**Gas fire table for hotel and café terraces**

**Who and why**
- Terraces empty when it gets dark and cool. Owners want a low table with a real fire that keeps guests seated.

**The fire**
- A line of flame at least 600 mm long, seen from every side.
- At least 10 kW at full flame; turns down to 6 kW or less.
- An 11 kg propane cylinder lasts at least 10 hours at full flame.
- Stays lit in a 5 m/s wind.

**Safety**
- Gas shuts off by itself within 90 s if the flame dies.
- Leaked gas cannot collect in the table.
- Outer edge of the top no hotter than 60 °C after an hour at full flame.

**Size and strength**
- Table top 400 to 520 mm high; footprint within 1,700 × 900 mm; nothing above 800 mm, so that guests see each other.
- 150 to 240 kg: four people can place it, but nobody drags it off its gas hose.
- Carries 1,000 N anywhere on the top, corners included. Controls take a 150 N shove.

**Place and care**
- Outdoors all year in rain and frost. Trolleys hit it; it must not chip or crack.
- Looks like weathered concrete. No controls visible from the front.
- One person opens the fire for cleaning without tools, lifting no more than 15 kg at once.
- Every gas joint can be reached with the table standing.

**Must fit**
- Cylinder: about 300 mm across and 600 mm high, with a 37 mbar regulator.
- Customers' spare hoses: 3/8 inch 45° flare nut, 5/8-18 UNF (SAE J512).

**Business**
- 500 a year.
- Factory cost up to €3,000.

## Design

**What the brief settles first**

The cylinder is 600 mm high and the top may be no higher than 520 mm, so the cylinder stands outside on a 2.5 m hose. That frees the body to be low: 1,500 mm long, 800 mm wide and 455 mm high.

The hard load is 1,000 N on a corner. I expect the table to weigh about 210 kg, or 515 N a foot. The feet stand at ±670 and ±280 mm, and the top's corner lies at 744 and 394 mm. On four equal feet the nearest takes 1,000/4 × (1 + 744/670 + 394/280) = 880 N more, about 1,400 N in all. A 120 kg foot carries 1,180 N and would be overloaded at the corners, and along every edge from about 150 mm off its middle. The feet are therefore rated for 200 kg, or 1,960 N. That is enough on level ground only. On uneven paving the table rocks on two opposite feet, and the nearest takes 1,030 N of weight and 1,000/2 × (1 + 744/670) = 1,055 N of load, 2,085 N in all.

**A body that looks like concrete and survives trolleys**

Real glass-fibre concrete is the obvious choice, and it is cheaper and stays cooler. But it first cracks near 7 MPa. A foot 26 mm from the plinth's end wall, on a pad 19 mm thick and 100 mm wide, gives 1,400 × 26 / (100 × 19²/6) = 6 MPa. That leaves little for a trolley or a hard landing. Cast aluminium A356 carries 6 MPa easily and dents where concrete chips, so I accept its cost and its conduction of heat.

Walls are 19 mm and the top 32 mm. The shell holds about 65 litres of metal, or 175 kg. Halving every thickness would bring the table to about 120 kg, under the 150 kg limit.

At 500 a year a sand mould suits this size. The shell is poured top down round one core. The plinth is set in 35 mm, and the sides have pits up to 2.5 mm deep; the pits would not draw straight out of sand, so two cheek cores form the sides. Body and plinth lean by 1° for draft. Grey paint finishes the look. Threaded inserts are bonded into drilled holes.

**One line of fire in a tray**

Two short burners would need two gas inlets, and a ring would not give a line. One stock tube, 25 × 1.5 mm in 304 stainless, does the job. It has 48 ports of 2.5 mm in two rows, 690 mm from first to last. Their 236 mm² is less than the bore's 380 mm², which helps the far ports to get their share.

At 400 °C the 750 mm tube grows 750 × 17.5e-6 × 380 = 5 mm. Its inlet has 1 mm of play in the pan and keeps the middle near its place, so each end moves about 2.5 mm. The end brackets have slots that allow 3.25 mm each way under shoulder screws.

The burner sits in a folded 1.2 mm stainless pan, whose flanges rest on a ledge 50 mm below the top. The pan has 5 mm of clearance all round and still overlaps the ledge by 15 mm if it slides to one side. It carries 14 kg of lava rock and keeps the fire away from the gas fittings. A drawn pan would need a press tool; with €3,000 for the whole table, laser cutting and folding suit 500 a year better. The same holds for hood, panel, brackets and cover, and for the hatch, which stays flat.

**Metering gas and letting water out**

Propane at 37 mbar leaves a jet at about √(2 × 3,700/1.85) = 63 m/s. Through a 1.8 mm orifice (2.54 mm²), with a discharge coefficient near 0.87, that is 0.93 kg/h, or about 13 kW gross. A cylinder then lasts 11.8 hours.

The orifice is in a turned brass mixer that lies level under the pan, with six air holes. An elbow and a welded socket lead the mixture up into the tube. Rain that enters the ports runs back the same way, all but a 2.5 mm film in the tube, and leaves through the air holes, whose sill is 5 mm below the jet. Four 6 mm holes drain the pan.

**Lighting it, and knowing that it burns**

A spark electrode and a thermocouple stand beside one pair of ports. The spark gap is about 4 mm. Rock would bend or smother both probes, so a perforated hood covers them. Its largest opening passes a 17 mm ball, and the rock is 25 mm or larger.

The tap is bought, with flame failure device and a low-flame groove of 1 mm². In series with the orifice this acts like 0.93 mm², so the low flame is 13 × 0.93/2.54 = 4.8 kW. Tap, hose, line and mixer meet in 3/8 inch flares, which match the customers' hoses and need no rubber seal.

**Controls out of sight, air from below**

Controls on the top would sit in heat and rain. They go in the right end wall, in a recessed 2 mm stainless panel, with the knob about 8 mm inside the wall's face. A small roof behind the panel keeps drips off tap and igniter.

Propane sinks, so the body has no floor. The plinth stands 20 mm off the ground and has a vent of 300 × 45 mm, 135 cm², in each end. Warm air leaves through 140 cm² of slots in a rear hatch. The hatch covers a 440 × 200 mm opening, within 450 mm of every gas joint.

**A guard that lifts off**

Glass keeps wind out and the fire visible. Panes in a groove in the top would trap water and come out one by one. Drilled panes with bolts cost more and are weaker at the holes. I use four plain toughened panes and eight corner clamps, as a loose frame of 1,125 × 375 mm.

Glass of 6 mm weighs 9.5 kg and the guard about 10.6 kg; 10 mm glass alone would weigh 15.8 kg, over the lifting limit. The clamps are one shape for all corners. At 4,000 a year that pays for a zinc die, and for a mould for their silicone liners. A set screw at 0.4 N m presses with 0.4/(0.2 × 0.008) = 250 N. With friction of 0.4 that grips 100 N, against at most 104/2 = 52 N at a pane corner when one person lifts the guard by two upper clamps.

**Order of assembly**

Inserts and feet go into the shell first, then the finished control panel. Burner, probes and hood are built into the pan, with elbow and mixer below, and the pan is lowered onto its ledge. Line, hose and leads are joined and leak tested through the hatch opening, then the hatch goes on. Rock and guard come last.

**Check against the brief**

- **Flame length:** met, 690 mm of ports; how well the flame shows from every side is to be tested.
- **Heat, turn-down and cylinder life:** 13 kW, 4.8 kW and 11.8 hours by calculation; to be tested.
- **Wind and 90 s shut-off:** to be tested.
- **Leaked gas:** the open base and end vents let it fall out; to be tested.
- **Size:** met, 1,500 × 805 mm with the hatch screws, top at 455 mm, guard at 690 mm.
- **Mass:** about 210 kg by estimate; to be weighed.
- **1,000 N on the top:** missed on uneven paving, where the nearest foot sees 2,085 N and is rated for 1,960 N; stronger feet must be chosen. On level ground it sees 1,400 N. The shell holds: a load on the opening's rim, 232 mm from the side wall, gives 1,000 × 232 / (100 × 19²/6) = 39 MPa even if only 100 mm of wall carries it, and A356 yields at about 80 MPa as cast.
- **150 N on the controls:** the panel bends about 0.2 mm; the tap's own stop is to be tested.
- **60 °C at the edge:** to be tested, and the target most at risk. The opening is over 220 mm from every edge, but aluminium carries heat outward. That heat flow must be worked out before release; if it is too much, the pan's flanges need insulation from the ledge, which isn't in the model yet.
- **Knocks, rain and frost:** to be tested.
- **Concrete look:** to be judged on a painted sample. **Hidden controls:** met.
- **Cleaning:** met, one lift of 10.6 kg without tools.
- **Gas joints and hose thread:** met.
- **Cost:** not costed. Sand moulds, folded sheet, stock tube, plain panes and bought gas parts serve it; the 175 kg of aluminium works against it. Prices for the shell and the bought parts must be obtained before release.

Two more weak spots remain. The guard's rubber feet are good to 120 °C and sit near the fire, as do the tips of its set screws. Nylon tips are good to 120 °C too, and a tip that softens can let its pane drop when the guard is lifted. So the tips are PEEK, good to about 250 °C; they cost more, and their grip is to be tested after an hour at full flame. The guard's feet and clamps are to be measured then too: zinc under load creeps above about 100 °C, and clamps that get hotter must be aluminium. Feet that pass 120 °C must be silicone. The end wall thins to 13 mm behind the panel's seat, just enough for 12 mm inserts.

design.py (build123d, millimetres) builds the pieces and their assembly, and ends with product, the parts list, where each made piece names the folder of its shop programs. Part 1 of 2:

FILE: design.py
"""Gas fire table, 13 kW propane, with a glass wind guard."""
import random
from math import cos, hypot, radians, sin, sqrt, tan

from build123d import *


LENGTH, WIDTH, HEIGHT = 1500, 800, 455
DRAFT = 1  # the sides lean by a degree
EDGE_R, RIM_R = 4, 2
FOOT_H, PLINTH_H, PLINTH_IN = 20, 68, 35
BODY_Z = FOOT_H + PLINTH_H
OPENING = (1045, 305)
PIT_AREA, PIT_R = 4500, (1.5, 5)  # the pitted skin: one pit to so many mm2 of side
TOP_PITS, TOP_PIT_R = 40, (1.5, 3)
WALL, TOP, INSIDE_R, ROOT_R = 19, 32, 8, 2
MOUTH = (LENGTH - 2 * (PLINTH_IN + WALL), WIDTH - 2 * (PLINTH_IN + WALL))  # open below
LEDGE, LEDGE_Z = 25, HEIGHT - 50
VENT, HOSE_NOTCH, HOSE_X = (300, 45), (120, 25), 450
HOSE_D, CLIP_BORE, CLIP_R, CLIP_T, CLIP_W, CLIP_SCREW = 15, 14, 9.3, 0.8, 12, 14  # the clip is a size under the hose, and grips it
CLIP_X, CLIP_Z = 330, 42  # outside on the plinth's rear face
PAD, BOSS_H, FEET = 100, 24, [(x * 670, y * 280) for x in (-1, 1) for y in (-1, 1)]  # the feet stand close to the end walls, so that their pads hardly bend
FOOT_INSERT, WALL_INSERT, BOND = (8, 12, 20), (5, 8, 12), 0.1  # thread, outside, length; the resin's thickness

# Service hatch in the rear wall; its slots let hot air out
HATCH, HATCH_LAP, HATCH_X, HATCH_Z = (440, 200), 30, 350, 270
HATCH_SCREWS = [(x * 160, y * 118) for x in (-1, 1) for y in (-1, 1)]
HATCH_SLOT, SLOT_PITCH, SLOT_COUNT, SLOTS_UP = (60, 8), (70, 16), (6, 5), 60

# Stainless sheet
T, PANEL_T, BEND_R = 1.2, 2, 2
FLANGE, SEAM, RELIEF, CORNER_R = 25, 0.2, 5, 3
M4_CLEAR, M5_CLEAR, M5_LOOSE, PROBE_HOLE = 4.5, 5.5, 6.5, 8.3  # M5_LOOSE: where bends lie between two holes

# Pan and burner
PAN = (985, 245, 50)
PAN_Z = LEDGE_Z - PAN[2]
FLOOR_Z = PAN_Z + T
TUBE_D, TUBE_WALL, TUBE_L, TUBE_UP = 25, 1.5, 750, 28
TUBE_Z = FLOOR_Z + TUBE_UP
PORT_D, PORT_PITCH, PORT_COUNT, PORT_ANGLE = 2.5, 30, 24, 40
PORT_X = [(i - (PORT_COUNT - 1) / 2) * PORT_PITCH for i in range(PORT_COUNT)]
BRACKET_W, BRACKET_FOOT, BRACKET_SCREW = 32, 28, 16
SHOULDER_D, SHOULDER_H, GROWTH = 7, 1.6, 3  # shoulder screw DIN 923; each end of the hot tube moves 2.5
BRACKET_SLOT = (SHOULDER_D + 0.5 + 2 * GROWTH, SHOULDER_D + 0.5)
BRACKET_SCREWS = [(s * (TUBE_L / 2 + BRACKET_SCREW), 0) for s in (-1, 1)]
PROBE_X, ELECTRODE_Y, THERMOCOUPLE_Y = PORT_X[-2], -25, 20
HOOD_W, HOOD_H, HOOD_FOOT, HOOD_SCREW = 3 * PORT_PITCH, 66, 22, 58  # square; its ends stand midway between ports
HOOD_HOLE, HOOD_PITCH, HOOD_COLUMNS, HOOD_ROWS, HOOD_NOTCH, HOOD_GAP = 8, 14, 5, 3, 32, 0.5
HOOD_SIDE_HOLES = [(p.position.X, HOOD_H / 2 + p.position.Y) for p in GridLocations(HOOD_PITCH, HOOD_PITCH, HOOD_COLUMNS, HOOD_ROWS)]
HOOD_END_HOLES = [(u, z) for u, z in HOOD_SIDE_HOLES if hypot(u, max(z - TUBE_UP, 0)) > (HOOD_NOTCH + HOOD_HOLE) / 2 + T]
HOOD_SCREWS = [(PROBE_X, s * HOOD_SCREW) for s in (-1, 1)]
EARTH_AT, WELD_NUT_H = (440, 90), 4.2
PAN_NUTS = BRACKET_SCREWS + HOOD_SCREWS + [EARTH_AT]
SOCKET_HOLE, WEEP_D, WEEP_X = 29, 6, (-330, -180, 180, 255)
PAN_HOLES = [(0, 0, SOCKET_HOLE), (PROBE_X, ELECTRODE_Y, PROBE_HOLE), (PROBE_X, THERMOCOUPLE_Y, PROBE_HOLE),
             *[(x, y, M5_CLEAR) for x, y in PAN_NUTS], *[(x, 0, WEEP_D) for x in WEEP_X]]

# Gas fittings
G12, G12_PITCH, G12_DRILL, G12_MINOR = 20.955, 1.814, 18.5, 19.1  # pipe thread G 1/2, ISO 228: minor diameter 18.631 to 19.172
FLARE, FLARE_PITCH, FLARE_L, FLARE_CONE = 15.875, 1.411, 14, 3.5  # 3/8 inch 45 degree flare, 5/8-18 UNF, SAE J512
GAS_WAY, MIX_WAY, POINT = 8, 12, tan(radians(31))  # POINT: a drill's cone, over its radius
NECK_HOLE, NECK_L, THROAT_D, THROAT_L = 16, 4, 18, 8.5
SOCKET_D, SOCKET_L, SOCKET_THREAD, SOCKET_DRILLED, SOCKET_MOUTH = 27, 65, 17, 21, 22
NECK_D, CONE_L = NECK_HOLE - 0.3, (SOCKET_D - THROAT_D) / 2
MIXER_AF, MIXER_HEX, MIXER_STUB, MIXER_CHAMFER, GROOVE_D, GROOVE_W = 24, 16, 13, 1.5, 18.2, 3.15
FLARE_STUB, FLARE_GROOVE_D = 16, 13.8
ORIFICE, FEED_DEEP, CHAMBER_DEEP, AIR_D, AIR_DOWN, AIR_COUNT = 1.8, 13, 23, 5, 7, 6  # 13 kW of propane at 37 mbar
ELBOW_D, ELBOW_DROP, ELBOW_REACH, ELBOW_IN, ELBOW_TAPPED, ELBOW_WAY = 27, 24, 28, 13, 15, 14
TAIL_L, LINE_D, LINE_Y = 16, 12, 230
SOCKET_Z = TUBE_Z - TUBE_D / 2 + NECK_L - SOCKET_L
LINE_Z, MIXER_TIP = SOCKET_Z - ELBOW_DROP, ELBOW_REACH + MIXER_HEX + FLARE_STUB

# Controls in the right end wall
PANEL, WINDOW, SEAT, SEAT_X = (150, 130, 35), (156, 138), (206, 186), LENGTH / 2 - 7
PANEL_SCREWS = [(x * 90, y * 45) for x in (-1, 1) for y in (-1, 1)]
TAP_Y, IGNITER_Y = 15, -38
PANEL_X, PANEL_Z = SEAT_X - PANEL[2], LINE_Z - TAP_Y
COVER_W, COVER_L, COVER_LIP, COVER_LAP = 140, 120, 25, 28
TAP_L, TAP_PIPE, TAP_HOUSE, TAP_BACK, TAP_FFD, TAP_HOLES, TAP_PLUG = 70, 20, 32, 40, 30, 42, 16
SPINDLE, SPINDLE_FLAT, SPINDLE_OUT = 6, 4.5, 27
KNOB_D, KNOB_H, KNOB_DEEP, KNOB_SCREW = 40, 20, 17, 6.5
PUSH, FULL, LOW, LOW_GROOVE = 3, 90, 210, 1
TICK_R, TICK_L = 31, 8
PANEL_HOLES = [(0, TAP_Y, SPINDLE + 4), *[(s * TAP_HOLES / 2, TAP_Y, M4_CLEAR) for s in (-1, 1)], (0, IGNITER_Y, 18.3)]
IGNITER_DEEP, IGNITER_TAB, IGNITER_TRAVEL = 67, 7, 8
REGULATOR_AT, REGULATOR_UP, REGULATOR_OUT = (100, 520), 20, 55

# Wind guard
GUARD, GUARD_H, GUARD_FOOT, GLASS = (1125, 375), 230, 5, 6
CLAMP_L, CLAMP_H, CLAMP_T, CLAMP_R, CLAMP_SCREW = 42, 28, 19, 6, 30
CLAMP_WALL, CLAMP_DRAFT, GROOVE_DRAFT = 3.5, 0.75, 1.2
LINER, GLASS_PLAY, LINER_NOTCH = 1.5, 0.5, 9
SET_SCREW_D, SET_SCREW_PITCH, SET_SCREW_L, TIP_D, TIP_OUT, TIP_IN = 8, 1.25, 8, 4, 2, 1.7  # tightened to 0.4 N m
PANE_IN, PANE_END = CLAMP_WALL + LINER, 15
GUARD_Z = HEIGHT + GUARD_FOOT

UP, DOWN = (Align.CENTER, Align.CENTER, Align.MIN), (Align.CENTER, Align.CENTER, Align.MAX)
END_WALL = Plane((PANEL_X, 0, PANEL_Z), x_dir=(0, 1, 0), z_dir=(1, 0, 0))
LEAN = tan(radians(DRAFT))
REAR_WALL = Location((HATCH_X, WIDTH / 2 - (HATCH_Z - BODY_Z) * LEAN, HATCH_Z), (DRAFT - 90, 0, 180))
CLIP = Location((CLIP_X, WIDTH / 2 - PLINTH_IN - (BODY_Z - CLIP_Z) * LEAN, CLIP_Z), (-DRAFT - 90, 0, -90))
# Each insert's mouth, with z pointing out of the shell
FOOT_SEATS = [Location((x, y, FOOT_H), (180, 0, 0)) for x, y in FEET]
WALL_SEATS = [*[END_WALL.location * Pos(x, y, PANEL[2]) for x, y in PANEL_SCREWS], *[REAR_WALL * Pos(x, y) for x, y in HATCH_SCREWS], CLIP * Pos(CLIP_SCREW, 0)]


def shell_outside():
    with BuildPart() as block:
        with BuildSketch(Plane.XY.offset(BODY_Z)):
            Rectangle(LENGTH, WIDTH)
        extrude(amount=HEIGHT - BODY_Z, taper=DRAFT)
        fillet(block.edges(), EDGE_R)
        with BuildSketch(Plane.XY.offset(BODY_Z)):
            RectangleRounded(LENGTH - 2 * PLINTH_IN, WIDTH - 2 * PLINTH_IN, EDGE_R + 2)
        extrude(amount=-PLINTH_H, taper=DRAFT)
        fillet(block.faces().filter_by(Plane.XY).sort_by(Axis.Z)[1].inner_wires()[0].edges(), ROOT_R)
        dice = random.Random(2)
        for _ in range(TOP_PITS):  # the top is smoother than the sides
            x, y, r = dice.uniform(-1, 1) * (LENGTH / 2 - 20), dice.choice((-1, 1)) * dice.uniform(GUARD[1] / 2 + 10, WIDTH / 2 - 20), dice.uniform(*TOP_PIT_R)
            with Locations((x, y, HEIGHT + r / 2)):
                Sphere(r, rotation=(90, 0, 0), mode=Mode.SUBTRACT)
    return block.part


def shell_pits():
    """Balls sunk half their radius into the sides of body and plinth."""
    dice, pits = random.Random(1), []
    for inset, low, high in ((0, BODY_Z, HEIGHT), (PLINTH_IN, FOOT_H, BODY_Z)):
        for turn, along, across in ((0, LENGTH, WIDTH), (90, WIDTH, LENGTH), (180, LENGTH, WIDTH), (270, WIDTH, LENGTH)):
            for _ in range((along - 2 * inset) * (high - low) // PIT_AREA):
                u, z, r = dice.uniform(-1, 1) * (along / 2 - inset - 20), dice.uniform(low + 12, high - 12), dice.triangular(*PIT_R, PIT_R[0])
                face = across / 2 - inset - abs(z - BODY_Z) * LEAN
                pits.append(Rot(0, 0, turn) * Location((u, -face - r / 2, z), (0, 0, -90)) * Solid.make_sphere(r))
    return pits


def shell_hollow():
    """The room inside the shell, with the burner opening, the vents and the windows for panel and hatch."""
    with BuildPart() as room:
        with BuildSketch(Plane.XY.offset(BODY_Z + WALL)):
            Rectangle(LENGTH - 2 * WALL, WIDTH - 2 * WALL)
        extrude(amount=HEIGHT - TOP - BODY_Z - WALL, taper=DRAFT)
        with Locations((0, 0, LEDGE_Z - WALL)):  # rim round the opening
            Box(OPENING[0] + 2 * WALL, OPENING[1] + 2 * WALL, HEIGHT, align=UP, mode=Mode.SUBTRACT)
        fillet(room.edges(), INSIDE_R)
        with BuildSketch(Plane.XY.offset(FOOT_H)):
            RectangleRounded(*MOUTH, INSIDE_R)
        extrude(amount=PLINTH_H + WALL)
        with BuildSketch(Plane.XY.offset(FOOT_H)):  # pads for the feet
            with GridLocations(*MOUTH, 2, 2):
                RectangleRounded(2 * PAD, 2 * PAD, 30)
        extrude(amount=WALL, mode=Mode.SUBTRACT)
        fillet(room.edges().filter_by_position(Axis.Z, FOOT_H + WALL, FOOT_H + WALL).filter_by(GeomType.LINE).filter_by(lambda e: e.length > PAD - 20), ROOT_R)
        with Locations(*[(x, y, FOOT_H + WALL) for x, y in FEET]):  # bosses take the studs' whole length
            Cone(20, 15, BOSS_H - WALL, align=UP, mode=Mode.SUBTRACT)
        with BuildSketch(Plane.XY.offset(LEDGE_Z)):
            RectangleRounded(*OPENING, EDGE_R)
        extrude(amount=HEIGHT - LEDGE_Z)
        fillet(room.edges().filter_by_position(Axis.Z, LEDGE_Z, LEDGE_Z), ROOT_R)
        with Locations((0, 0, HEIGHT)):  # rounds the opening's edge
            Box(LENGTH, WIDTH, WALL, align=UP)
        fillet(room.faces().filter_by_position(Axis.Z, HEIGHT, HEIGHT)[0].inner_wires()[0].edges(), RIM_R)
        with BuildSketch(Plane.XY.offset(LEDGE_Z)):
            RectangleRounded(OPENING[0] - 2 * LEDGE, OPENING[1] - 2 * LEDGE, EDGE_R)
        extrude(amount=-WALL)
        with Locations((0, 0, FOOT_H)):
            Box(LENGTH, *VENT, align=UP)
        with Locations((HOSE_X, WIDTH / 4, FOOT_H)):
            Box(HOSE_NOTCH[0], WIDTH / 2, HOSE_NOTCH[1], align=UP)
        for size, start in ((WINDOW, 0), (SEAT, PANEL[2])):
            with BuildSketch(END_WALL.offset(start)):
                RectangleRounded(*size, EDGE_R)
            extrude(amount=LENGTH / 2 - PANEL_X - start)
        fillet(room.faces().filter_by_position(Axis.X, SEAT_X, SEAT_X)[0].outer_wire().edges(), ROOT_R)
        with BuildSketch(Plane(REAR_WALL)):
            RectangleRounded(*HATCH, 2 * INSIDE_R)
        extrude(amount=2 * WALL, both=True)
    return room.part


def make_shell():
    with BuildPart() as shell:
        add(shell_outside())
        add(shell_hollow(), mode=Mode.SUBTRACT)
        add(shell_pits(), mode=Mode.SUBTRACT)
        # The threaded inserts are bonded into drilled holes, not cast in
        for seats, (_, outside, _) in ((FOOT_SEATS, FOOT_INSERT), (WALL_SEATS, WALL_INSERT)):
            with Locations(*seats):
                Hole(outside / 2 + BOND, BOSS_H)
    return shell.part


def folded(plane, width, *corners, t=T):
    """A strip of sheet, folded along its middle line."""
    with BuildPart() as strip:
        with BuildSketch(plane):
            with BuildLine():
                FilletPolyline(*corners, radius=BEND_R + t / 2)
            trace(line_width=t)
        extrude(amount=width / 2, both=True)
    return strip.part


def tray(length, width, depth, holes, t=T):
    """A floor, four walls and four flanges; the flanges' underside lies at depth. The corner reliefs drain it."""
    with BuildPart() as box:
        Box(length - 2 * RELIEF, width - 2 * RELIEF, t, align=UP)
        for turn, across, along in ((0, length, width), (90, width, length)):
            with BuildPart(mode=Mode.PRIVATE) as wall:
                add(folded(Plane.XZ, along - 2 * (t + SEAM), (-RELIEF, t / 2), (-t / 2, t / 2), (-t / 2, depth + t / 2), (FLANGE, depth + t / 2), t=t))
                with GridLocations(0, along, 1, 2):
                    Box(2 * RELIEF, 2 * RELIEF, 2 * RELIEF, mode=Mode.SUBTRACT)
            with PolarLocations(across / 2, 2, turn):
                add(wall.part)
        with BuildSketch(Plane.XY.offset(depth)):  # the end flanges run on over the corners
            RectangleRounded(length + 2 * FLANGE, width + 2 * FLANGE, CORNER_R)
            Rectangle(length + 2 * BEND_R, 2 * width, mode=Mode.SUBTRACT)
        extrude(amount=t)
        for x, y, d in holes:
            with Locations((x, y)):
                Hole(d / 2)
    return box.part


def make_pan():
    return tray(*PAN, PAN_HOLES)


def make_control_panel():
    with BuildPart() as panel:
        add(tray(*PANEL, PANEL_HOLES, PANEL_T))
        with Locations(*[(x, y, PANEL[2]) for x, y in PANEL_SCREWS]):
            Cylinder(M5_LOOSE / 2, PANEL_T, align=UP, mode=Mode.SUBTRACT)
        for angle in (0, FULL, LOW):  # ticks at off, full and low flame
            with Locations(Pos(0, TAP_Y, PANEL_T) * Rot(0, 0, angle) * Pos(0, TICK_R)):
                Box(0.3, TICK_L, 0.3, align=DOWN, mode=Mode.SUBTRACT)
    return panel.part


def make_valve_cover():
    with BuildPart() as cover:
        add(folded(Plane.YZ, COVER_W, (T / 2, 0), (T / 2, T / 2 - COVER_L), (T - COVER_LIP, T / 2 - COVER_L)))
        fillet(cover.edges().filter_by(Axis.Z).group_by(Axis.Y)[0], CORNER_R)
    return cover.part


def make_hatch():
    with BuildPart() as hatch:
        with BuildSketch():
            RectangleRounded(HATCH[0] + 2 * HATCH_LAP, HATCH[1] + 2 * HATCH_LAP, INSIDE_R)
            with Locations((0, SLOTS_UP)), GridLocations(*SLOT_PITCH, *SLOT_COUNT):
                SlotOverall(*HATCH_SLOT, mode=Mode.SUBTRACT)
            with Locations(*HATCH_SCREWS):
                Circle(M5_LOOSE / 2, mode=Mode.SUBTRACT)
        extrude(amount=PANEL_T)
    return hatch.part


def make_hood():
    """A perforated box that keeps rock off the probes: two sides with feet, two ends notched for the tube."""
    top = HOOD_H - T / 2
    with BuildPart() as hood:
        with Locations((0, 0, HOOD_H)):
            Box(HOOD_W - 2 * RELIEF, HOOD_W - 2 * RELIEF, T, align=DOWN)
            with GridLocations(HOOD_PITCH, HOOD_PITCH, HOOD_COLUMNS, HOOD_COLUMNS):
                Hole(HOOD_HOLE / 2)
        for turn, holes, lower in ((0, HOOD_END_HOLES, [(-T / 2, HOOD_GAP)]), (90, HOOD_SIDE_HOLES, [(-T / 2, T / 2), (HOOD_FOOT, T / 2)])):
            with BuildPart(mode=Mode.PRIVATE) as wall:
                add(folded(Plane.XZ, HOOD_W - 2 * (T + SEAM), (-RELIEF, top), (-T / 2, top), *lower))
                with Locations((0, 0, HOOD_H)), GridLocations(0, HOOD_W, 1, 2):
                    Box(2 * RELIEF, 2 * RELIEF, 2 * RELIEF, mode=Mode.SUBTRACT)
                with BuildSketch(Plane.YZ), Locations(*holes):
                    Circle(HOOD_HOLE / 2)
                extrude(amount=-T, mode=Mode.SUBTRACT)
            with PolarLocations(HOOD_W / 2, 2, turn):
                add(wall.part)
        fillet(hood.edges().filter_by(Axis.Z).filter_by(lambda e: abs(e.center().Y) > HOOD_SCREW), CORNER_R)
        with BuildSketch(Plane.YZ):
            SlotCenterToCenter(2 * TUBE_UP, HOOD_NOTCH, rotation=90)
        extrude(amount=HOOD_W, both=True, mode=Mode.SUBTRACT)
        with GridLocations(0, 2 * HOOD_SCREW, 1, 2):
            Cylinder(M5_LOOSE / 2, T, align=UP, mode=Mode.SUBTRACT)
    return hood.part


def make_burner_bracket():
    """Shuts one end of the tube and carries it; the foot slides under a shoulder screw as the hot tube grows."""
    with BuildPart() as bracket:
        add(folded(Plane.XZ, BRACKET_W, (T / 2, TUBE_UP), (T / 2, T / 2), (BRACKET_FOOT, T / 2)))
        with BuildSketch(Plane.YZ), Locations((0, TUBE_UP)):
            Circle(BRACKET_W / 2)
        extrude(amount=T)
        with BuildSketch(), Locations((BRACKET_SCREW, 0)):
            SlotOverall(*BRACKET_SLOT)
        extrude(amount=T, mode=Mode.SUBTRACT)
    return bracket.part


def make_burner_tube():
    with BuildPart() as tube:
        with BuildSketch(Plane.YZ):
            Circle(TUBE_D / 2)
            Circle(TUBE_D / 2 - TUBE_WALL, mode=Mode.SUBTRACT)
        extrude(amount=TUBE_L / 2, both=True)
        with Locations(*[Location((x, 0, 0), (s * PORT_ANGLE, 0, 0)) for x in PORT_X for s in (-1, 1)]):
            Cylinder(PORT_D / 2, TUBE_D, align=UP, mode=Mode.SUBTRACT)
        Cylinder(NECK_HOLE / 2, TUBE_D, align=DOWN, mode=Mode.SUBTRACT)
    return tube.part


def turned(*profile):
    """A solid of revolution about z from (diameter, z) corners."""
    with BuildPart() as solid:
        with BuildSketch(Plane.XZ):
            Polygon(*[(d / 2, z) for d, z in profile], align=None)
        revolve(axis=Axis.Z)
    return solid.part


def hexagon(af, z0, z1):
    with BuildPart() as prism:
        with BuildSketch(Plane.XY.offset(z0)):
            RegularPolygon(af / 2, 6, major_radius=False)
        extrude(amount=z1 - z0)
    return prism.part


def make_inlet_socket():
    """Its shoulder seats on the tube; its neck ends low in the bore, so that rain runs out through it."""
    shoulder = SOCKET_L - NECK_L
    return turned((SOCKET_MOUTH, 0), (SOCKET_D - 1, 0), (SOCKET_D, 0.5), (SOCKET_D, shoulder - THROAT_L - CONE_L), (THROAT_D, shoulder - THROAT_L), (THROAT_D, shoulder),
                  (NECK_D, shoulder), (NECK_D, SOCKET_L - 0.5), (NECK_D - 1, SOCKET_L), (MIX_WAY, SOCKET_L), (MIX_WAY, SOCKET_DRILLED + POINT * (G12_DRILL - MIX_WAY) / 2),
                  (G12_DRILL, SOCKET_DRILLED), (G12_MINOR, SOCKET_DRILLED), (G12_MINOR, SOCKET_THREAD), (G12, SOCKET_THREAD), (G12, (SOCKET_MOUTH - G12) / 2))


def mixer_stub(d, groove, length, nose):
    return turned((0, 0), (groove, 0), (groove, GROOVE_W), (d, GROOVE_W), (d, length - nose), (d - 2 * nose, length), (0, length))


def make_air_mixer():
    """Gas comes in at the flare; its jet draws air through the holes in the hexagon. It lies level, so the lowest hole drains it below the jet."""
    top, bottom = MIXER_STUB, -MIXER_HEX - FLARE_STUB
    with BuildPart() as mixer:
        add(hexagon(MIXER_AF, -MIXER_HEX, 0))
        add(turned((0, 0), (MIXER_AF, 0), (MIXER_AF + 4, -1), (MIXER_AF + 4, 1 - MIXER_HEX), (MIXER_AF, -MIXER_HEX), (0, -MIXER_HEX)), mode=Mode.INTERSECT)
        add(mixer_stub(G12, GROOVE_D, MIXER_STUB, MIXER_CHAMFER))
        with Locations(Location((0, 0, -MIXER_HEX), (180, 0, 0))):
            add(mixer_stub(FLARE, FLARE_GROOVE_D, FLARE_STUB, FLARE_CONE))
        add(turned((0, bottom), (GAS_WAY, bottom), (GAS_WAY, bottom + FEED_DEEP), (ORIFICE, bottom + FEED_DEEP + POINT * (GAS_WAY - ORIFICE) / 2),
                   (ORIFICE, top - CHAMBER_DEEP - POINT * (MIX_WAY - ORIFICE) / 2), (MIX_WAY, top - CHAMBER_DEEP), (MIX_WAY, top), (0, top)), mode=Mode.SUBTRACT)
        with Locations((0, 0, -AIR_DOWN)), PolarLocations(MIX_WAY / 2 - 1, AIR_COUNT, 30):
            Cylinder(AIR_D / 2, MIXER_AF, rotation=(0, 90, 0), align=UP, mode=Mode.SUBTRACT)
    return mixer.part

def clamp_angle(start, thickness, reach):
    """An L in plan, its outer faces at start from the clamp's corner."""
    inner = start + thickness
    with BuildSketch() as angle:
        Polygon((start, start), (reach, start), (reach, inner), (inner, inner), (inner, reach), (start, reach), align=None)
        fillet(angle.vertices().sort_by_distance((start, start, 0))[0], CLAMP_R - start)
        fillet(angle.vertices().sort_by_distance((inner, inner, 0))[0], CLAMP_T - inner + 1.5)
    return angle.sketch

def clamp_outside():
    with BuildPart() as block:
        with BuildSketch(Plane.XY.offset(CLAMP_H)):
            add(clamp_angle(0, CLAMP_T, CLAMP_L))
        extrude(amount=-CLAMP_H, taper=CLAMP_DRAFT)
    return block.part


def clamp_groove():
    with BuildPart() as groove:
        with BuildSketch(Plane.XY.offset(CLAMP_WALL)):
            add(clamp_angle(CLAMP_WALL, GLASS + GLASS_PLAY + 2 * LINER, CLAMP_L + 2))
        extrude(amount=CLAMP_H - CLAMP_WALL, taper=-GROOVE_DRAFT)
        fillet(groove.edges().group_by(Axis.Z)[0], 0.5)
        add(clamp_outside(), mode=Mode.INTERSECT)
    return groove.part


def clamp_screws(at):
    """Places on both screw axes, at a distance from the outer faces, with z toward the inside."""
    return [Location((CLAMP_SCREW, at, CLAMP_H / 2), (-90, 0, 0)), Location((at, CLAMP_SCREW, CLAMP_H / 2), (0, 90, 0))]


def make_corner_clamp():
    with BuildPart() as clamp:
        add(clamp_outside())
        add(clamp_groove(), mode=Mode.SUBTRACT)
        with Locations(*clamp_screws(PANE_IN + GLASS)):  # M8
            Cylinder(SET_SCREW_D / 2, CLAMP_T / 2, align=UP, mode=Mode.SUBTRACT)
    return clamp.part


def make_clamp_liner():
    with BuildPart() as liner:
        add(clamp_groove())
        slot = GLASS + GLASS_PLAY
        for corner, size in (((PANE_END, PANE_IN), (CLAMP_L, slot)), ((PANE_IN, PANE_END), (slot, CLAMP_L))):
            with Locations((*corner, PANE_IN)):
                Box(*size, CLAMP_H, align=Align.MIN, mode=Mode.SUBTRACT)
        notch, across = (CLAMP_H - LINER_NOTCH) / 2, PANE_IN + slot
        with Locations((CLAMP_SCREW, across, notch), (across, CLAMP_SCREW, notch)):  # the screws' tips pass to the glass
            Box(LINER_NOTCH, LINER_NOTCH, CLAMP_H, align=UP, mode=Mode.SUBTRACT)
    return liner.part


# Bought parts


def make_pane(side):
    with BuildPart() as pane:
        Box(side - 2 * PANE_END, GLASS, GUARD_H - 2 * PANE_IN, align=UP)
        chamfer(pane.edges().filter_by(Axis.Y, reverse=True), 0.5)
    return pane.part


def make_lava_rock():
    dice, lumps, flange_top = random.Random(4), [], PAN[2] + 0.5
    places = [(62 * i + shift, y) for y, shift in ((-113, 23), (-48, 39), (48, 23), (113, 39)) for i in range(-8, 8)]
    for x, y in places + [(s * 455, 0) for s in (-1, 1)]:
        if abs(x - PROBE_X) > 0.8 * HOOD_W or abs(y) > HOOD_W:
            place = Location((x + dice.uniform(-6, 6), y + dice.uniform(-3, 3), dice.uniform(62, 70)), (dice.uniform(-25, 25), dice.uniform(-25, 25), dice.uniform(0, 360)))
            corners = [(place * Pos(dice.uniform(29, 36) * Vector(sqrt(1 - z * z) * cos(2.4 * k), sqrt(1 - z * z) * sin(2.4 * k), 0.75 * z))).position
                       for k, z in enumerate((n - 12.5) / 13 for n in range(26))]
            lumps.append(ConvexPolyhedron([(p.X, p.Y, max(p.Z, flange_top)) for p in corners]))
    with BuildPart() as rock:
        Box(PAN[0] - 6, PAN[1] - 6, flange_top + 5, align=UP)
        Box(TUBE_L + 2 * BRACKET_FOOT + 10, BRACKET_W + 8, 2 * HOOD_H, align=UP, mode=Mode.SUBTRACT)
        add(lumps)
        with Locations((PROBE_X, 0)):
            Box(HOOD_W + 1, HOOD_W + 1, 2 * HOOD_H, align=UP, mode=Mode.SUBTRACT)
            Box(HOOD_W + 1, HOOD_W + 2 * HOOD_FOOT + 1, 6, align=UP, mode=Mode.SUBTRACT)
    return rock.part


def flare_end(tip):
    return turned((0, 0), (FLARE, 0), (FLARE, tip - FLARE_CONE), (FLARE - 2 * FLARE_CONE, tip), (0, tip))


def make_elbow():
    with BuildPart() as elbow:
        Sphere(ELBOW_D / 2 - 1)
        Cylinder(G12 / 2, ELBOW_DROP + ELBOW_IN, align=UP)
        with Locations(Rot(-90, 0, 0)):
            Cylinder(ELBOW_D / 2, ELBOW_REACH, align=UP)
            Cylinder(ELBOW_WAY / 2, ELBOW_REACH, align=UP, mode=Mode.SUBTRACT)
            with Locations((0, 0, ELBOW_REACH)):
                Hole(G12 / 2, ELBOW_TAPPED)
        Cylinder(ELBOW_WAY / 2, ELBOW_DROP + ELBOW_IN, align=UP, mode=Mode.SUBTRACT)
        Sphere(ELBOW_WAY / 2 + 0.5, mode=Mode.SUBTRACT)
    return elbow.part


def make_flare_nut():
    with BuildPart() as nut:
        add(hexagon(19, -12, 6))
        with Locations((0, 0, 1)):
            Cylinder(FLARE / 2, FLARE_L, align=DOWN, mode=Mode.SUBTRACT)
        Hole(LINE_D / 2 + 0.1)
    return nut.part


def make_flare_tail():
    """The flared end of a line or hose, which its nut presses on the cone."""
    return turned((GAS_WAY, 0), (FLARE - 2 * FLARE_CONE, 0), (FLARE - 1, 0.5 - FLARE_CONE), (FLARE - 0.3, 0.5 - FLARE_CONE), (FLARE - 0.3, 1),
                  (LINE_D, 1), (LINE_D, TAIL_L), (GAS_WAY, TAIL_L))


def make_flex_line():
    ends = [(0, MIXER_TIP), (PANEL_X - TAP_PIPE, TAP_L / 2)]
    (x0, y0), (x1, y1) = ends
    with BuildPart() as line:
        with BuildLine():
            FilletPolyline((x0, y0 + TAIL_L), (x0, LINE_Y), (x1, LINE_Y), (x1, y1 + TAIL_L), radius=60)
        with BuildSketch(Plane.XZ.offset(-y0 - TAIL_L)):
            Circle(LINE_D / 2)
            Circle(GAS_WAY / 2, mode=Mode.SUBTRACT)
        sweep()
        with Locations(*ends):
            add(make_flare_tail(), rotation=(-90, 0, 0))
    return line.part


def make_tap_body():
    with BuildPart() as body:
        with BuildSketch():
            SlotOverall(TAP_HOLES + 10, 10)
            Circle(TAP_HOUSE / 2 + 0.5)
        extrude(amount=-5)
        Cylinder(TAP_HOUSE / 2, TAP_BACK, align=DOWN)
        Cylinder(11, TAP_BACK + TAP_FFD - 7, align=DOWN)  # the safety valve's magnet
        Cylinder(6.5, TAP_BACK + TAP_FFD, align=DOWN)
        with Locations(*[Location((0, 0, -TAP_PIPE), (0, s * 90, 0)) for s in (-1, 1)]):
            add(flare_end(TAP_L / 2))
        with Locations((TAP_L / 2, 0, -TAP_PIPE), (-TAP_PLUG / 2 - 2, 0, -TAP_PIPE)):
            Cylinder(GAS_WAY / 2, TAP_L / 2, rotation=(0, 90, 0), align=DOWN, mode=Mode.SUBTRACT)
        with BuildSketch(Plane.XZ):  # from the inlet past the safety valve into the back of the plug
            with BuildLine():
                Polyline((-TAP_PLUG * 0.75, -TAP_PIPE), (-TAP_PLUG * 0.75, 8 - TAP_BACK), (0, 8 - TAP_BACK), (0, -TAP_PIPE))
            trace(line_width=4)
        extrude(amount=2.5, both=True, mode=Mode.SUBTRACT)
        with Locations((0, 0, -4)):
            Cylinder(TAP_PLUG / 2 + 0.05, TAP_PIPE + 2, align=DOWN, mode=Mode.SUBTRACT)
        Hole(SPINDLE / 2 + 0.1, 5)
        with GridLocations(TAP_HOLES, 0, 2, 1):
            Hole(2, 5)
        with Locations((0, 0, -TAP_BACK - TAP_FFD)):
            Cylinder(4, 7, align=UP, mode=Mode.SUBTRACT)
    return body.part


def make_tap_plug():
    with BuildPart() as plug:
        with Locations((0, 0, -4)):
            Cylinder(TAP_PLUG / 2, TAP_PIPE + 2, align=DOWN)
            Hole(SPINDLE / 2 + 0.05, 4.5 + PUSH)
        with Locations((0, 0, 4 - TAP_PIPE)):
            Cylinder(GAS_WAY / 2, TAP_PLUG, align=DOWN, mode=Mode.SUBTRACT)
        with Locations(Location((0, 0, -TAP_PIPE), (-90, 0, 0))):  # faces the outlet at full flame
            Cylinder(3, TAP_PLUG, align=DOWN, mode=Mode.SUBTRACT)
        with BuildSketch(Plane.XZ.rotated((0, 0, -LOW))), Locations((TAP_PLUG / 2, -TAP_PIPE)):  # a groove from it feeds the low flame
            Rectangle(2 * LOW_GROOVE, LOW_GROOVE)
        revolve(axis=Axis.Z, revolution_arc=LOW - FULL, mode=Mode.SUBTRACT)
    return plug.part


def make_tap_spindle():
    with BuildPart() as spindle:
        with Locations((0, 0, SPINDLE_OUT)):
            Cylinder(SPINDLE / 2, SPINDLE_OUT + 8, align=DOWN)
        with Locations((0, -SPINDLE_FLAT, SPINDLE_OUT)):
            Box(SPINDLE, SPINDLE, KNOB_DEEP, align=DOWN, mode=Mode.SUBTRACT)
    return spindle.part


def make_knob():
    with BuildPart() as knob:
        Cylinder(KNOB_D / 2, KNOB_H, align=UP)
        chamfer(knob.edges().group_by(Axis.Z)[-1], 0.6)
        with BuildSketch(Plane.XY.offset(1.5)), PolarLocations(KNOB_D / 2, 96, 180 / 96):
            Rectangle(0.5, 0.5, rotation=45)
        extrude(amount=KNOB_H - 4, mode=Mode.SUBTRACT)
        Cylinder(9, 3, align=UP, mode=Mode.SUBTRACT)
        Cylinder(SPINDLE / 2 + 0.03, KNOB_DEEP, align=UP, mode=Mode.SUBTRACT)
        with Locations(Location((0, 0, KNOB_SCREW), (90, 0, 0))):
            Cylinder(2, KNOB_D, align=UP, mode=Mode.SUBTRACT)
        with Locations((0, KNOB_D / 2, KNOB_H)):  # engraved mark
            Box(0.8, 24, 0.6, mode=Mode.SUBTRACT)
    return knob.part


def make_knob_screw():
    """Bears on the spindle's flat."""
    with BuildPart() as screw, Locations(Location((0, -SPINDLE / 2, KNOB_SCREW), (90, 0, 0))):
        Cylinder(2, 5, align=UP)
        add(hexagon(2, 2.5, 5), mode=Mode.SUBTRACT)
    return screw.part


def make_igniter_body():
    with BuildPart() as body:
        add(turned((0, -8), (12.9, -8), (12.9, 3), (24, 3), (26, 2), (26, 0), (18, 0), (18, -17.25), (16.5, -18), (15.6, -18),
                   (15.6, 6.8 - IGNITER_DEEP), (14, 6 - IGNITER_DEEP), (13.6, 6 - IGNITER_DEEP), (13.6, -IGNITER_DEEP), (0, -IGNITER_DEEP)))
        with Locations((2.5, 0, -IGNITER_DEEP)):
            Box(1.2, 12, IGNITER_TAB + 2, align=DOWN)  # keeps the spark from jumping across
    return body.part


def make_igniter_button():
    with BuildPart() as button, Locations((0, 0, 0.5)):
        Cylinder(6.25, 13.5, align=UP)
        fillet(button.edges().group_by(Axis.Z)[-1], 1.2)
    return button.part


def make_igniter_tabs():
    with BuildPart() as tabs:
        with Locations((0, 0, -IGNITER_DEEP)):
            Cylinder(1.2, IGNITER_TAB, align=DOWN)
        chamfer(tabs.edges().group_by(Axis.Z)[0], 0.4)
        with Locations((5, 0, -IGNITER_DEEP)):
            Box(0.8, 2.8, IGNITER_TAB, align=DOWN)
    return tabs.part


def make_igniter_nut():
    with BuildPart() as nut:
        add(hexagon(22, -5.5, -1.5))
        Hole(9.02)
    return nut.part


def make_electrode_ceramic():
    return turned((1.5, -25), (5, -25), (5, 30), (1.5, 30))


def make_electrode_wire():
    with BuildPart() as wire:
        with BuildLine():
            FilletPolyline((0, 0, -25), (0, 0, 41), (0, 14, 41), radius=2)
        with BuildSketch(Plane.XY.offset(-25)):
            Circle(0.75)
        sweep()
        with Locations((0, 0, -25)):
            Cylinder(1.2, 9, align=DOWN)
    return wire.part


def make_electrode_bush():
    with BuildPart() as bush:
        add(hexagon(12, 0, 4))
        Cylinder(4, 10, align=DOWN)
        Hole(2.5)
    return bush.part


def make_thermocouple():
    """Goes into the pan from below, since its lead and end nut don't pass the hole."""
    with BuildPart() as probe:
        add(hexagon(12, -4, 0))
        add(turned((0, -12), (4, -12), (4, 0), (8, 0), (8, 10), (6, 10), (6, 36), (3.5, 39), (3.5, 55), (0, 57)))
    return probe.part


def make_thermocouple_end():
    with BuildPart() as end:
        add(hexagon(9, 2, 8))
        add(turned((0, -7), (8, -7), (8, 2), (0, 2)))
    return end.part


def make_earth_terminal():
    with BuildPart() as terminal:
        Cylinder(4.75, 0.8, align=DOWN)
        with Locations((6, 0)):
            Box(8, 4, 0.8, align=DOWN)
        with Locations((14, 0, -2.2)):
            Cylinder(2, 10, rotation=(0, 90, 0))
        Hole(2.65)
    return terminal.part


def make_regulator():
    with BuildPart() as regulator:
        add(turned((0, -REGULATOR_UP), (40, -REGULATOR_UP), (56, -8), (56, 8), (62, 8), (62, 12), (24, 18), (24, 28), (0, 28)))
        with Locations(Rot(0, 90, 0)):  # hand wheel for the cylinder, and the hose's ferrule
            add(turned((0, -75), (36, -75), (2 * REGULATOR_UP, -72), (2 * REGULATOR_UP, -45), (14, -42), (14, 35), (18, 35), (18, REGULATOR_OUT), (0, REGULATOR_OUT)))
    return regulator.part


def make_hose_clip():
    with BuildPart() as band:
        with BuildSketch(Plane.XZ):
            Rectangle(CLIP_SCREW + 6, 2 * CLIP_T, align=Align.MIN)
            with Locations((0, CLIP_R)):
                Circle(CLIP_R)
                Circle(CLIP_R - CLIP_T, mode=Mode.SUBTRACT)
        extrude(amount=CLIP_W / 2, both=True)
        with Locations((CLIP_SCREW, 0)):
            Hole(2.65)
    return band.part


def make_hose_clip_lining():
    with BuildPart() as lining:
        with BuildSketch(Plane.XZ), Locations((0, CLIP_R)):
            Circle(CLIP_R - CLIP_T)
            Circle(CLIP_BORE / 2, mode=Mode.SUBTRACT)
        extrude(amount=CLIP_W / 2, both=True)
    return lining.part


def make_foot_stud():
    return turned((0, -2), (48, -2), (48, 0), (8, 0), (8, 22), (6.4, 23), (0, 23))


def make_foot():
    return turned((0, -FOOT_H), (39, -FOOT_H), (43, 2 - FOOT_H), (50, 0), (48, 0), (48, -2), (0, -2))


def make_guard_foot():
    return turned((0, 0), (16, 0), (13.4, -GUARD_FOOT), (0, -GUARD_FOOT))


def make_screw(d, length, head, high):
    with BuildPart() as screw:
        add(turned((0, -length), (0.77 * d, -length), (d, 0.12 * d - length), (d, 0), (head, 0), (head, 0.45 * high), (0.6 * head, high), (0, high)))
        with Locations((0, 0, high)), PolarLocations(0, 2, angular_range=180):
            Box(d, 0.2 * d, high, mode=Mode.SUBTRACT)
    return screw.part


def make_shoulder_screw():
    with BuildPart() as screw:
        add(turned((0, -7), (4, -7), (5, -6.5), (5, 0), (SHOULDER_D, 0), (SHOULDER_D, SHOULDER_H), (11, SHOULDER_H), (11, SHOULDER_H + 2.7), (0, SHOULDER_H + 2.7)))
        with Locations((0, 0, SHOULDER_H + 2.7)):
            Box(12, 1.2, 2.6, mode=Mode.SUBTRACT)
    return screw.part


def make_set_screw():
    with BuildPart() as screw:
        add(turned((0, TIP_OUT + TIP_IN), (TIP_D, TIP_OUT + TIP_IN), (TIP_D, TIP_OUT), (SET_SCREW_D - 1.5, TIP_OUT), (SET_SCREW_D, TIP_OUT + 0.75), (SET_SCREW_D, SET_SCREW_L), (0, SET_SCREW_L)))
        add(hexagon(SET_SCREW_D / 2, SET_SCREW_L - 3, SET_SCREW_L), mode=Mode.SUBTRACT)
    return screw.part


def make_set_screw_tip():
    return turned((0, 0), (TIP_D, 0), (TIP_D, TIP_OUT + TIP_IN), (0, TIP_OUT + TIP_IN))


def make_weld_nut():
    with BuildPart() as nut:
        Box(9, 9, WELD_NUT_H, align=DOWN)
        Hole(2.5)
    return nut.part


def make_insert(thread, outside, length):
    with BuildPart() as insert:
        Cylinder(outside / 2, length, align=DOWN)
        with Locations((0, 0, -0.3 * length), (0, 0, -0.7 * length)):  # grooves for the resin
            add(turned((outside - 1, -0.5), (outside, -0.5), (outside, 0.5), (outside - 1, 0.5)), mode=Mode.SUBTRACT)
        Hole(thread / 2)
    return insert.part


def make_probe_nut():
    with BuildPart() as nut:
        add(hexagon(13, 0, 6.8))
        Hole(4)
    return nut.part


if __name__ == "__main__":
    tap, igniter = END_WALL.location * Pos(0, TAP_Y), END_WALL.location * Pos(0, IGNITER_Y, PANEL_T)
    knob, tap_back = tap * Pos(0, 0, SPINDLE_OUT - KNOB_DEEP), tap * Location((0, 0, -TAP_BACK - TAP_FFD), (180, 0, 0))
    inlet, outlet = (tap * Location((s * TAP_L / 2, 0, -TAP_PIPE), (0, s * 90, 0)) for s in (-1, 1))
    electrode, thermocouple = Pos(PROBE_X, ELECTRODE_Y, FLOOR_Z), Pos(PROBE_X, THERMOCOUPLE_Y, PAN_Z)
    earth, regulator = Pos(*EARTH_AT, PAN_Z - WELD_NUT_H), Pos(*REGULATOR_AT, REGULATOR_UP)
    signs = [(-1, -1), (1, -1), (1, 1), (-1, 1)]
    lower = [Location((x * GUARD[0] / 2, y * GUARD[1] / 2, GUARD_Z), (0, 0, 90 * k)) for k, (x, y) in enumerate(signs)]
    corners = lower + [place * Pos(0, 0, GUARD_H) * Rot(180, 0, -90) for place in lower]
    seats = [place * seat for place in corners for seat in clamp_screws(PANE_IN + GLASS)]  # each tip presses its pane on the liner's outer wall
    long_side, short_side = (side / 2 - PANE_IN - GLASS / 2 for side in GUARD[::-1])
    bracket, clamp, liner, set_screw = make_burner_bracket(), make_corner_clamp(), make_clamp_liner(), make_set_screw()
    m5_screw, flare_nut = make_screw(5, 10, 9.5, 3.7), make_flare_nut()

    assembly = Compound(children=[
        make_shell(),  # Shell-1
        *[seat * make_insert(*FOOT_INSERT) for seat in FOOT_SEATS],  # Foot insert
        *[seat * make_insert(*WALL_INSERT) for seat in WALL_SEATS],  # Wall insert
        *[Pos(x, y, FOOT_H) * make_foot() for x, y in FEET],  # Foot
        *[Pos(x, y, FOOT_H) * make_foot_stud() for x, y in FEET],  # Foot stud
        Pos(0, 0, PAN_Z) * make_pan(),  # Pan-1
        Pos(0, 0, TUBE_Z) * make_burner_tube(),  # Burner tube-1
        *[Rot(0, 0, a) * Pos(TUBE_L / 2, 0, FLOOR_Z) * bracket for a in (180, 0)],  # Burner bracket
        Pos(0, 0, SOCKET_Z) * make_inlet_socket(),  # Inlet socket-1
        Pos(0, 0, LINE_Z) * make_elbow(),  # Elbow-1
        Location((0, ELBOW_REACH, LINE_Z), (90, 0, 0)) * make_air_mixer(),  # Air mixer-1
        Pos(PROBE_X, 0, FLOOR_Z) * make_hood(),  # Hood-1
        *[Pos(x, y, FLOOR_Z) * make_shoulder_screw() for x, y in BRACKET_SCREWS],  # Shoulder screw
        *[Pos(x, y, FLOOR_Z + T) * m5_screw for x, y in HOOD_SCREWS],  # Hood screw
        *[Pos(x, y, PAN_Z) * make_weld_nut() for x, y in PAN_NUTS],  # Pan nut
        earth * Location((0, 0, -0.8), (180, 0, 0)) * make_screw(5, 6, 9.5, 3.7),  # Earth screw-1
        earth * make_earth_terminal(),  # Earth terminal-1
        electrode * make_electrode_ceramic(),  # Electrode ceramic-1
        electrode * make_electrode_wire(),  # Electrode wire-1
        electrode * make_electrode_bush(),  # Electrode bush-1
        thermocouple * make_thermocouple(),  # Thermocouple-1
        *[seat * make_probe_nut() for seat in (electrode * Location((0, 0, -T), (180, 0, 0)), thermocouple * Pos(0, 0, T))],  # Probe nut
        END_WALL.location * make_control_panel(),  # Control panel-1
        END_WALL.location * Pos(0, PANEL[1] / 2, COVER_LAP) * make_valve_cover(),  # Valve cover-1
        *[END_WALL.location * Pos(x, y, PANEL[2] + PANEL_T) * m5_screw for x, y in PANEL_SCREWS],  # Panel screw
        tap * make_tap_body(),  # Tap body-1
        tap * make_tap_plug(),  # Tap plug-1
        tap * make_tap_spindle(),  # Tap spindle-1
        knob * make_knob(),  # Knob-1
        knob * Pos(0, SPINDLE - SPINDLE_FLAT) * make_knob_screw(),  # Knob screw-1
        *[tap * Pos(s * TAP_HOLES / 2, 0, PANEL_T) * make_screw(4, 8, 8, 3.1) for s in (-1, 1)],  # Tap screw
        tap_back * make_thermocouple_end(),  # Thermocouple end-1
        igniter * make_igniter_body(),  # Igniter body-1
        igniter * make_igniter_button(),  # Igniter button-1
        igniter * make_igniter_tabs(),  # Igniter tabs-1
        igniter * Pos(0, 0, 1.5 - PANEL_T) * make_igniter_nut(),  # Igniter nut-1
        Pos(0, 0, LINE_Z) * make_flex_line(),  # Flex line-1
        *[end * flare_nut for end in (outlet, Location((0, MIXER_TIP, LINE_Z), (-90, 0, 0)))],  # Flare nut
        inlet * flare_nut,  # Hose nut-1
        inlet * make_flare_tail(),  # Hose tail-1
        CLIP * make_hose_clip(),  # Hose clip-1
        CLIP * make_hose_clip_lining(),  # Hose clip lining-1
        CLIP * Pos(CLIP_SCREW, 0, 2 * CLIP_T) * m5_screw,  # Clip screw-1
        REAR_WALL * make_hatch(),  # Hatch-1
        *[REAR_WALL * Pos(x, y, PANEL_T) * m5_screw for x, y in HATCH_SCREWS],  # Hatch screw
        regulator * make_regulator(),  # Regulator-1
        Pos(0, 0, FLOOR_Z) * make_lava_rock(),  # Lava rock-1
        *[Pos(0, s * long_side, GUARD_Z + PANE_IN) * make_pane(GUARD[0]) for s in (-1, 1)],  # Long pane
        *[Location((s * short_side, 0, GUARD_Z + PANE_IN), (0, 0, 90)) * make_pane(GUARD[1]) for s in (-1, 1)],  # Short pane
        *[place * clamp for place in corners],  # Corner clamp
        *[place * liner for place in corners],  # Clamp liner
        *[seat * set_screw for seat in seats],  # Set screw
        *[seat * make_set_screw_tip() for seat in seats],  # Set screw tip
        *[place * Pos(CLAMP_T / 2, CLAMP_T / 2) * make_guard_foot() for place in lower],  # Guard foot
    ])

    def copies(name, last, first=1):
        return [f"{name}-{k}" for k in range(first, last + 1)]

    def thread(male, d, pitch, start, end):
        return {"male": male, "d": d, "pitch": pitch, "from": start, "to": end}

    def made(folder, material="stainless steel 304", finish="stainless steel", **more):
        return {"folder": folder, "material": material, "finish": finish, **more}

    def bought(name, material, finish, *threads, **more):
        return {"bought": name, "material": material, "finish": finish, "threads": list(threads), **more}

    def point(place, *offset):
        return list((place * Pos(*offset)).position)

    def cable(d, finish, *through):
        return {"d": d, "finish": finish, "through": [["table", at, way] for at, way in through]}

    def put(names, way, travel):
        return {"put": names, "from": way, "travel": travel}

    ABOVE, BELOW, RIGHT, LEFT, BACK, FRONT = [0, 0, 1], [0, 0, -1], [1, 0, 0], [-1, 0, 0], [0, 1, 0], [0, -1, 0]
    TAP = "gas tap 3/8 flare, flame failure, low flame 5 kW, spindle 6, 15 kW"
    KNOB = "aluminium knob 40 x 20 for a 6 mm spindle, stainless set screw"
    SET_SCREW = "stainless set screw M8 x 8, PEEK tip, to 250 C"
    P_CLIP = "stainless P-clip 14 mm, rubber-lined, M5"
    M5_SCREW = {"bought": "ISO7045 M5x10", "material": "stainless steel 304", "finish": "stainless steel"}
    IGNITER = "piezo igniter M18x1.5, push button, one outlet"
    ELECTRODE = "spark electrode M8x1, ceramic 5 x 55, tip 14"
    FLEX = "corrugated stainless gas line, 3/8 flare nuts, 1000 long"
    HOSE = "LPG hose 8 mm, 2.5 m, with 3/8 flare nut"
    FOOT = "rubber foot with stud 50 x 20, M8 x 23, 200 kg"
    nut_thread = thread(False, FLARE, FLARE_PITCH, [0, 0, -12], [0, 0, -FLARE_CONE])
    foot_inserts, wall_inserts = copies("Foot insert", len(FOOT_SEATS)), copies("Wall insert", len(WALL_SEATS))
    rear, clip_way = list(REAR_WALL.z_axis.direction), list(CLIP.z_axis.direction)
    port = point(Location((PORT_X[0], 0, TUBE_Z), (PORT_ANGLE, 0, 0)), 0, 0, (TUBE_D - TUBE_WALL) / 2)

    product = {
        "name": "Gas fire table with glass wind guard",
        "yearly": 500,
        "pieces": {
            "Shell": made("shell", "aluminium A356", "matt #a39d9d paint"),
            "Pan": made("pan"),
            "Burner tube": made("burner_tube"),
            "Burner bracket": made("burner_bracket"),
            "Inlet socket": made("inlet_socket", threads=[thread(False, G12, G12_PITCH, [0, 0, 0], [0, 0, SOCKET_THREAD])]),
            "Air mixer": made("air_mixer", "brass C360", "brass", threads=[  # the flare seals metal on metal; it is the only joint under pressure near the fire
                thread(True, G12, G12_PITCH, [0, 0, GROOVE_W], [0, 0, MIXER_STUB]),
                thread(True, FLARE, FLARE_PITCH, [0, 0, -MIXER_HEX - GROOVE_W], [0, 0, FLARE_CONE - MIXER_HEX - FLARE_STUB])]),
            "Hood": made("hood"),
            "Control panel": made("control_panel"),
            "Valve cover": made("valve_cover"),
            "Hatch": made("hatch"),
            "Corner clamp": made("corner_clamp", "zinc", "nickel"),
            "Clamp liner": made("clamp_liner", "silicone", "light grey rubber"),
            "Long pane": bought("toughened glass 6 mm, polished edges, 1095 x 220", "glass", "clear"),
            "Short pane": bought("toughened glass 6 mm, polished edges, 345 x 220", "glass", "clear"),
            "Set screw": bought(SET_SCREW, "stainless steel 304", "stainless steel", thread(True, SET_SCREW_D, SET_SCREW_PITCH, [0, 0, TIP_OUT], [0, 0, SET_SCREW_L])),
            "Set screw tip": bought(SET_SCREW, "peek", "matt #b5a58c plastic"),
            "Guard foot": bought("EPDM foot 16 x 5, 4 kg, to 120 C", "rubber EPDM", "black rubber"),
            "Lava rock": bought("lava rock 25 to 70 mm, 14 kg bag", "basalt lava", "matt #85624f stone", grams=14000),
            "Foot": bought(FOOT, "rubber", "black rubber", grams=36),
            "Foot stud": bought(FOOT, "zinc steel", "zinc steel", thread(True, 8, 1.25, [0, 0, 0], [0, 0, 23]), grams=36),
            "Foot insert": bought("threaded insert for concrete M8, 12 x 20, A2", "stainless steel 304", "stainless steel", thread(False, 8, 1.25, [0, 0, 0], [0, 0, -FOOT_INSERT[2]])),
            "Wall insert": bought("threaded insert for concrete M5, 8 x 12, A2", "stainless steel 304", "stainless steel", thread(False, 5, 0.8, [0, 0, 0], [0, 0, -WALL_INSERT[2]])),
            "Shoulder screw": bought("slotted shoulder screw DIN 923 M5 x 1.6, A2", "stainless steel 304", "stainless steel", thread(True, 5, 0.8, [0, 0, 0], [0, 0, -7])),
            "Pan nut": bought("square weld nut M5, A2, DIN 928", "stainless steel 304", "stainless steel", thread(False, 5, 0.8, [0, 0, 0], [0, 0, -WELD_NUT_H])),
            "Hood screw": M5_SCREW,
            "Panel screw": M5_SCREW,
            "Hatch screw": M5_SCREW,
            "Clip screw": M5_SCREW,
            "Earth screw": {**M5_SCREW, "bought": "ISO7045 M5x6"},
            "Tap screw": {"bought": "ISO7045 M4x8", "material": "stainless steel 304", "finish": "stainless steel"},
            "Probe nut": bought("hexagon nut M8x1, A2, ISO 8673", "stainless steel 304", "stainless steel", thread(False, 8, 1, [0, 0, 0], [0, 0, 6.8])),
            "Elbow": bought("brass street elbow G 1/2, male to female", "brass", "brass",  # past the jet, under no pressure; aimed, and sealed with heat-resisting compound
                            thread(True, G12, G12_PITCH, [0, 0, ELBOW_DROP + ELBOW_IN], [0, 0, ELBOW_DROP - 4]),
                            thread(False, G12, G12_PITCH, [0, ELBOW_REACH, 0], [0, ELBOW_REACH - ELBOW_TAPPED, 0])),
            "Flex line": bought(FLEX, "stainless steel 304", "stainless steel", grams=110),
            "Flare nut": bought(FLEX, "brass", "brass", nut_thread),
            "Hose nut": bought(HOSE, "brass", "brass", nut_thread),
            "Hose tail": bought(HOSE, "brass", "brass"),
            "Hose clip": bought(P_CLIP, "stainless steel 304", "stainless steel"),
            "Hose clip lining": bought(P_CLIP, "rubber EPDM", "black rubber"),
            "Regulator": bought("propane regulator 37 mbar, 1.5 kg/h", "zinc", "zinc", grams=350),  # sold crimped on the hose; in use it is screwed on the cylinder
            "Tap body": bought(TAP, "aluminium", "aluminium",
                               *[thread(True, FLARE, FLARE_PITCH, [s * TAP_L / 2, 0, -TAP_PIPE], [s * (TAP_L / 2 - FLARE_L), 0, -TAP_PIPE]) for s in (-1, 1)],
                               *[thread(False, 4, 0.7, [s * TAP_HOLES / 2, 0, 0], [s * TAP_HOLES / 2, 0, -5]) for s in (-1, 1)],
                               thread(False, 8, 1, [0, 0, -TAP_BACK - TAP_FFD], [0, 0, 7 - TAP_BACK - TAP_FFD])),
            "Tap plug": bought(TAP, "brass", "brass"),
            "Tap spindle": bought(TAP, "steel", "zinc steel"),
            "Knob": bought(KNOB, "aluminium", "anodised aluminium", thread(False, 4, 0.7, [0, -3, KNOB_SCREW], [0, -8, KNOB_SCREW])),
            "Knob screw": bought(KNOB, "stainless steel 304", "stainless steel", thread(True, 4, 0.7, [0, -3, KNOB_SCREW], [0, -8, KNOB_SCREW])),
            "Thermocouple": bought("gas thermocouple M8x1, 600 long", "stainless steel", "stainless steel", thread(True, 8, 1, [0, 0, 0], [0, 0, 10])),
            "Thermocouple end": bought("thermocouple end nut M8x1", "brass", "brass", thread(True, 8, 1, [0, 0, 2], [0, 0, -7])),  # comes on the thermocouple's lead
            "Igniter body": bought(IGNITER, "glass-filled pa6", "black plastic", thread(True, 18, 1.5, [0, 0, 0], [0, 0, -18])),
            "Igniter button": bought(IGNITER, "pa6", "red plastic"),
            "Igniter tabs": bought(IGNITER, "brass", "brass"),
            "Igniter nut": bought(IGNITER, "zinc steel", "zinc steel", thread(False, 18, 1.5, [0, 0, -1.5], [0, 0, -5.5])),
            "Electrode ceramic": bought(ELECTRODE, "alumina ceramic", "white glazed ceramic"),
            "Electrode wire": bought(ELECTRODE, "heat-resisting steel FeCrAl", "stainless steel"),
            "Electrode bush": bought(ELECTRODE, "stainless steel 304", "stainless steel", thread(True, 8, 1, [0, 0, 0], [0, 0, -10])),
            "Earth terminal": bought("crimp ring terminal M5, bare", "copper", "tin"),
        },
        "bodies": {"table": ["Shell-1"], "plug": ["Tap plug-1"], "knob": ["Tap spindle-1", "Knob-1", "Knob screw-1"], "button": ["Igniter button-1"]},
        "joins": [
            *[["Burner tube-1", other, "weld"] for other in ("Inlet socket-1", *copies("Burner bracket", 2))],  # TIG, gas-tight all round
            ["Valve cover-1", "Control panel-1", "weld"],  # spot welds
            *[["Pan-1", nut, "weld"] for nut in copies("Pan nut", len(PAN_NUTS))],  # projection welds
            *[["Shell-1", insert, "glue"] for insert in foot_inserts + wall_inserts],  # anchor resin
            ["Pan-1", "Shell-1", "rests"],
            ["Lava rock-1", "Pan-1", "rests"],
            *[[f"Guard foot-{k}", f"Corner clamp-{k}", "glue"] for k in range(1, 5)],  # heat-resisting adhesive
            *[[foot, "Shell-1", "rests"] for foot in copies("Guard foot", 4)],  # the guard lifts off as one
        ],
        "joints": [
            # The knob has to be pushed only to leave the off position and to come back to it
            {"name": "gas", "type": "hinge", "on": "table", "moves": "plug", "at": point(tap), "axis": RIGHT, "range": [0, LOW], "after": {"push": PUSH}, "holds_by": ["Tap plug-1", "Tap body-1"]},
            {"name": "push", "type": "slide", "on": "plug", "moves": "knob", "at": point(tap), "axis": LEFT, "range": [0, PUSH]},
            {"name": "spark", "type": "slide", "on": "table", "moves": "button", "at": point(igniter), "axis": LEFT, "range": [0, IGNITER_TRAVEL]},
        ],
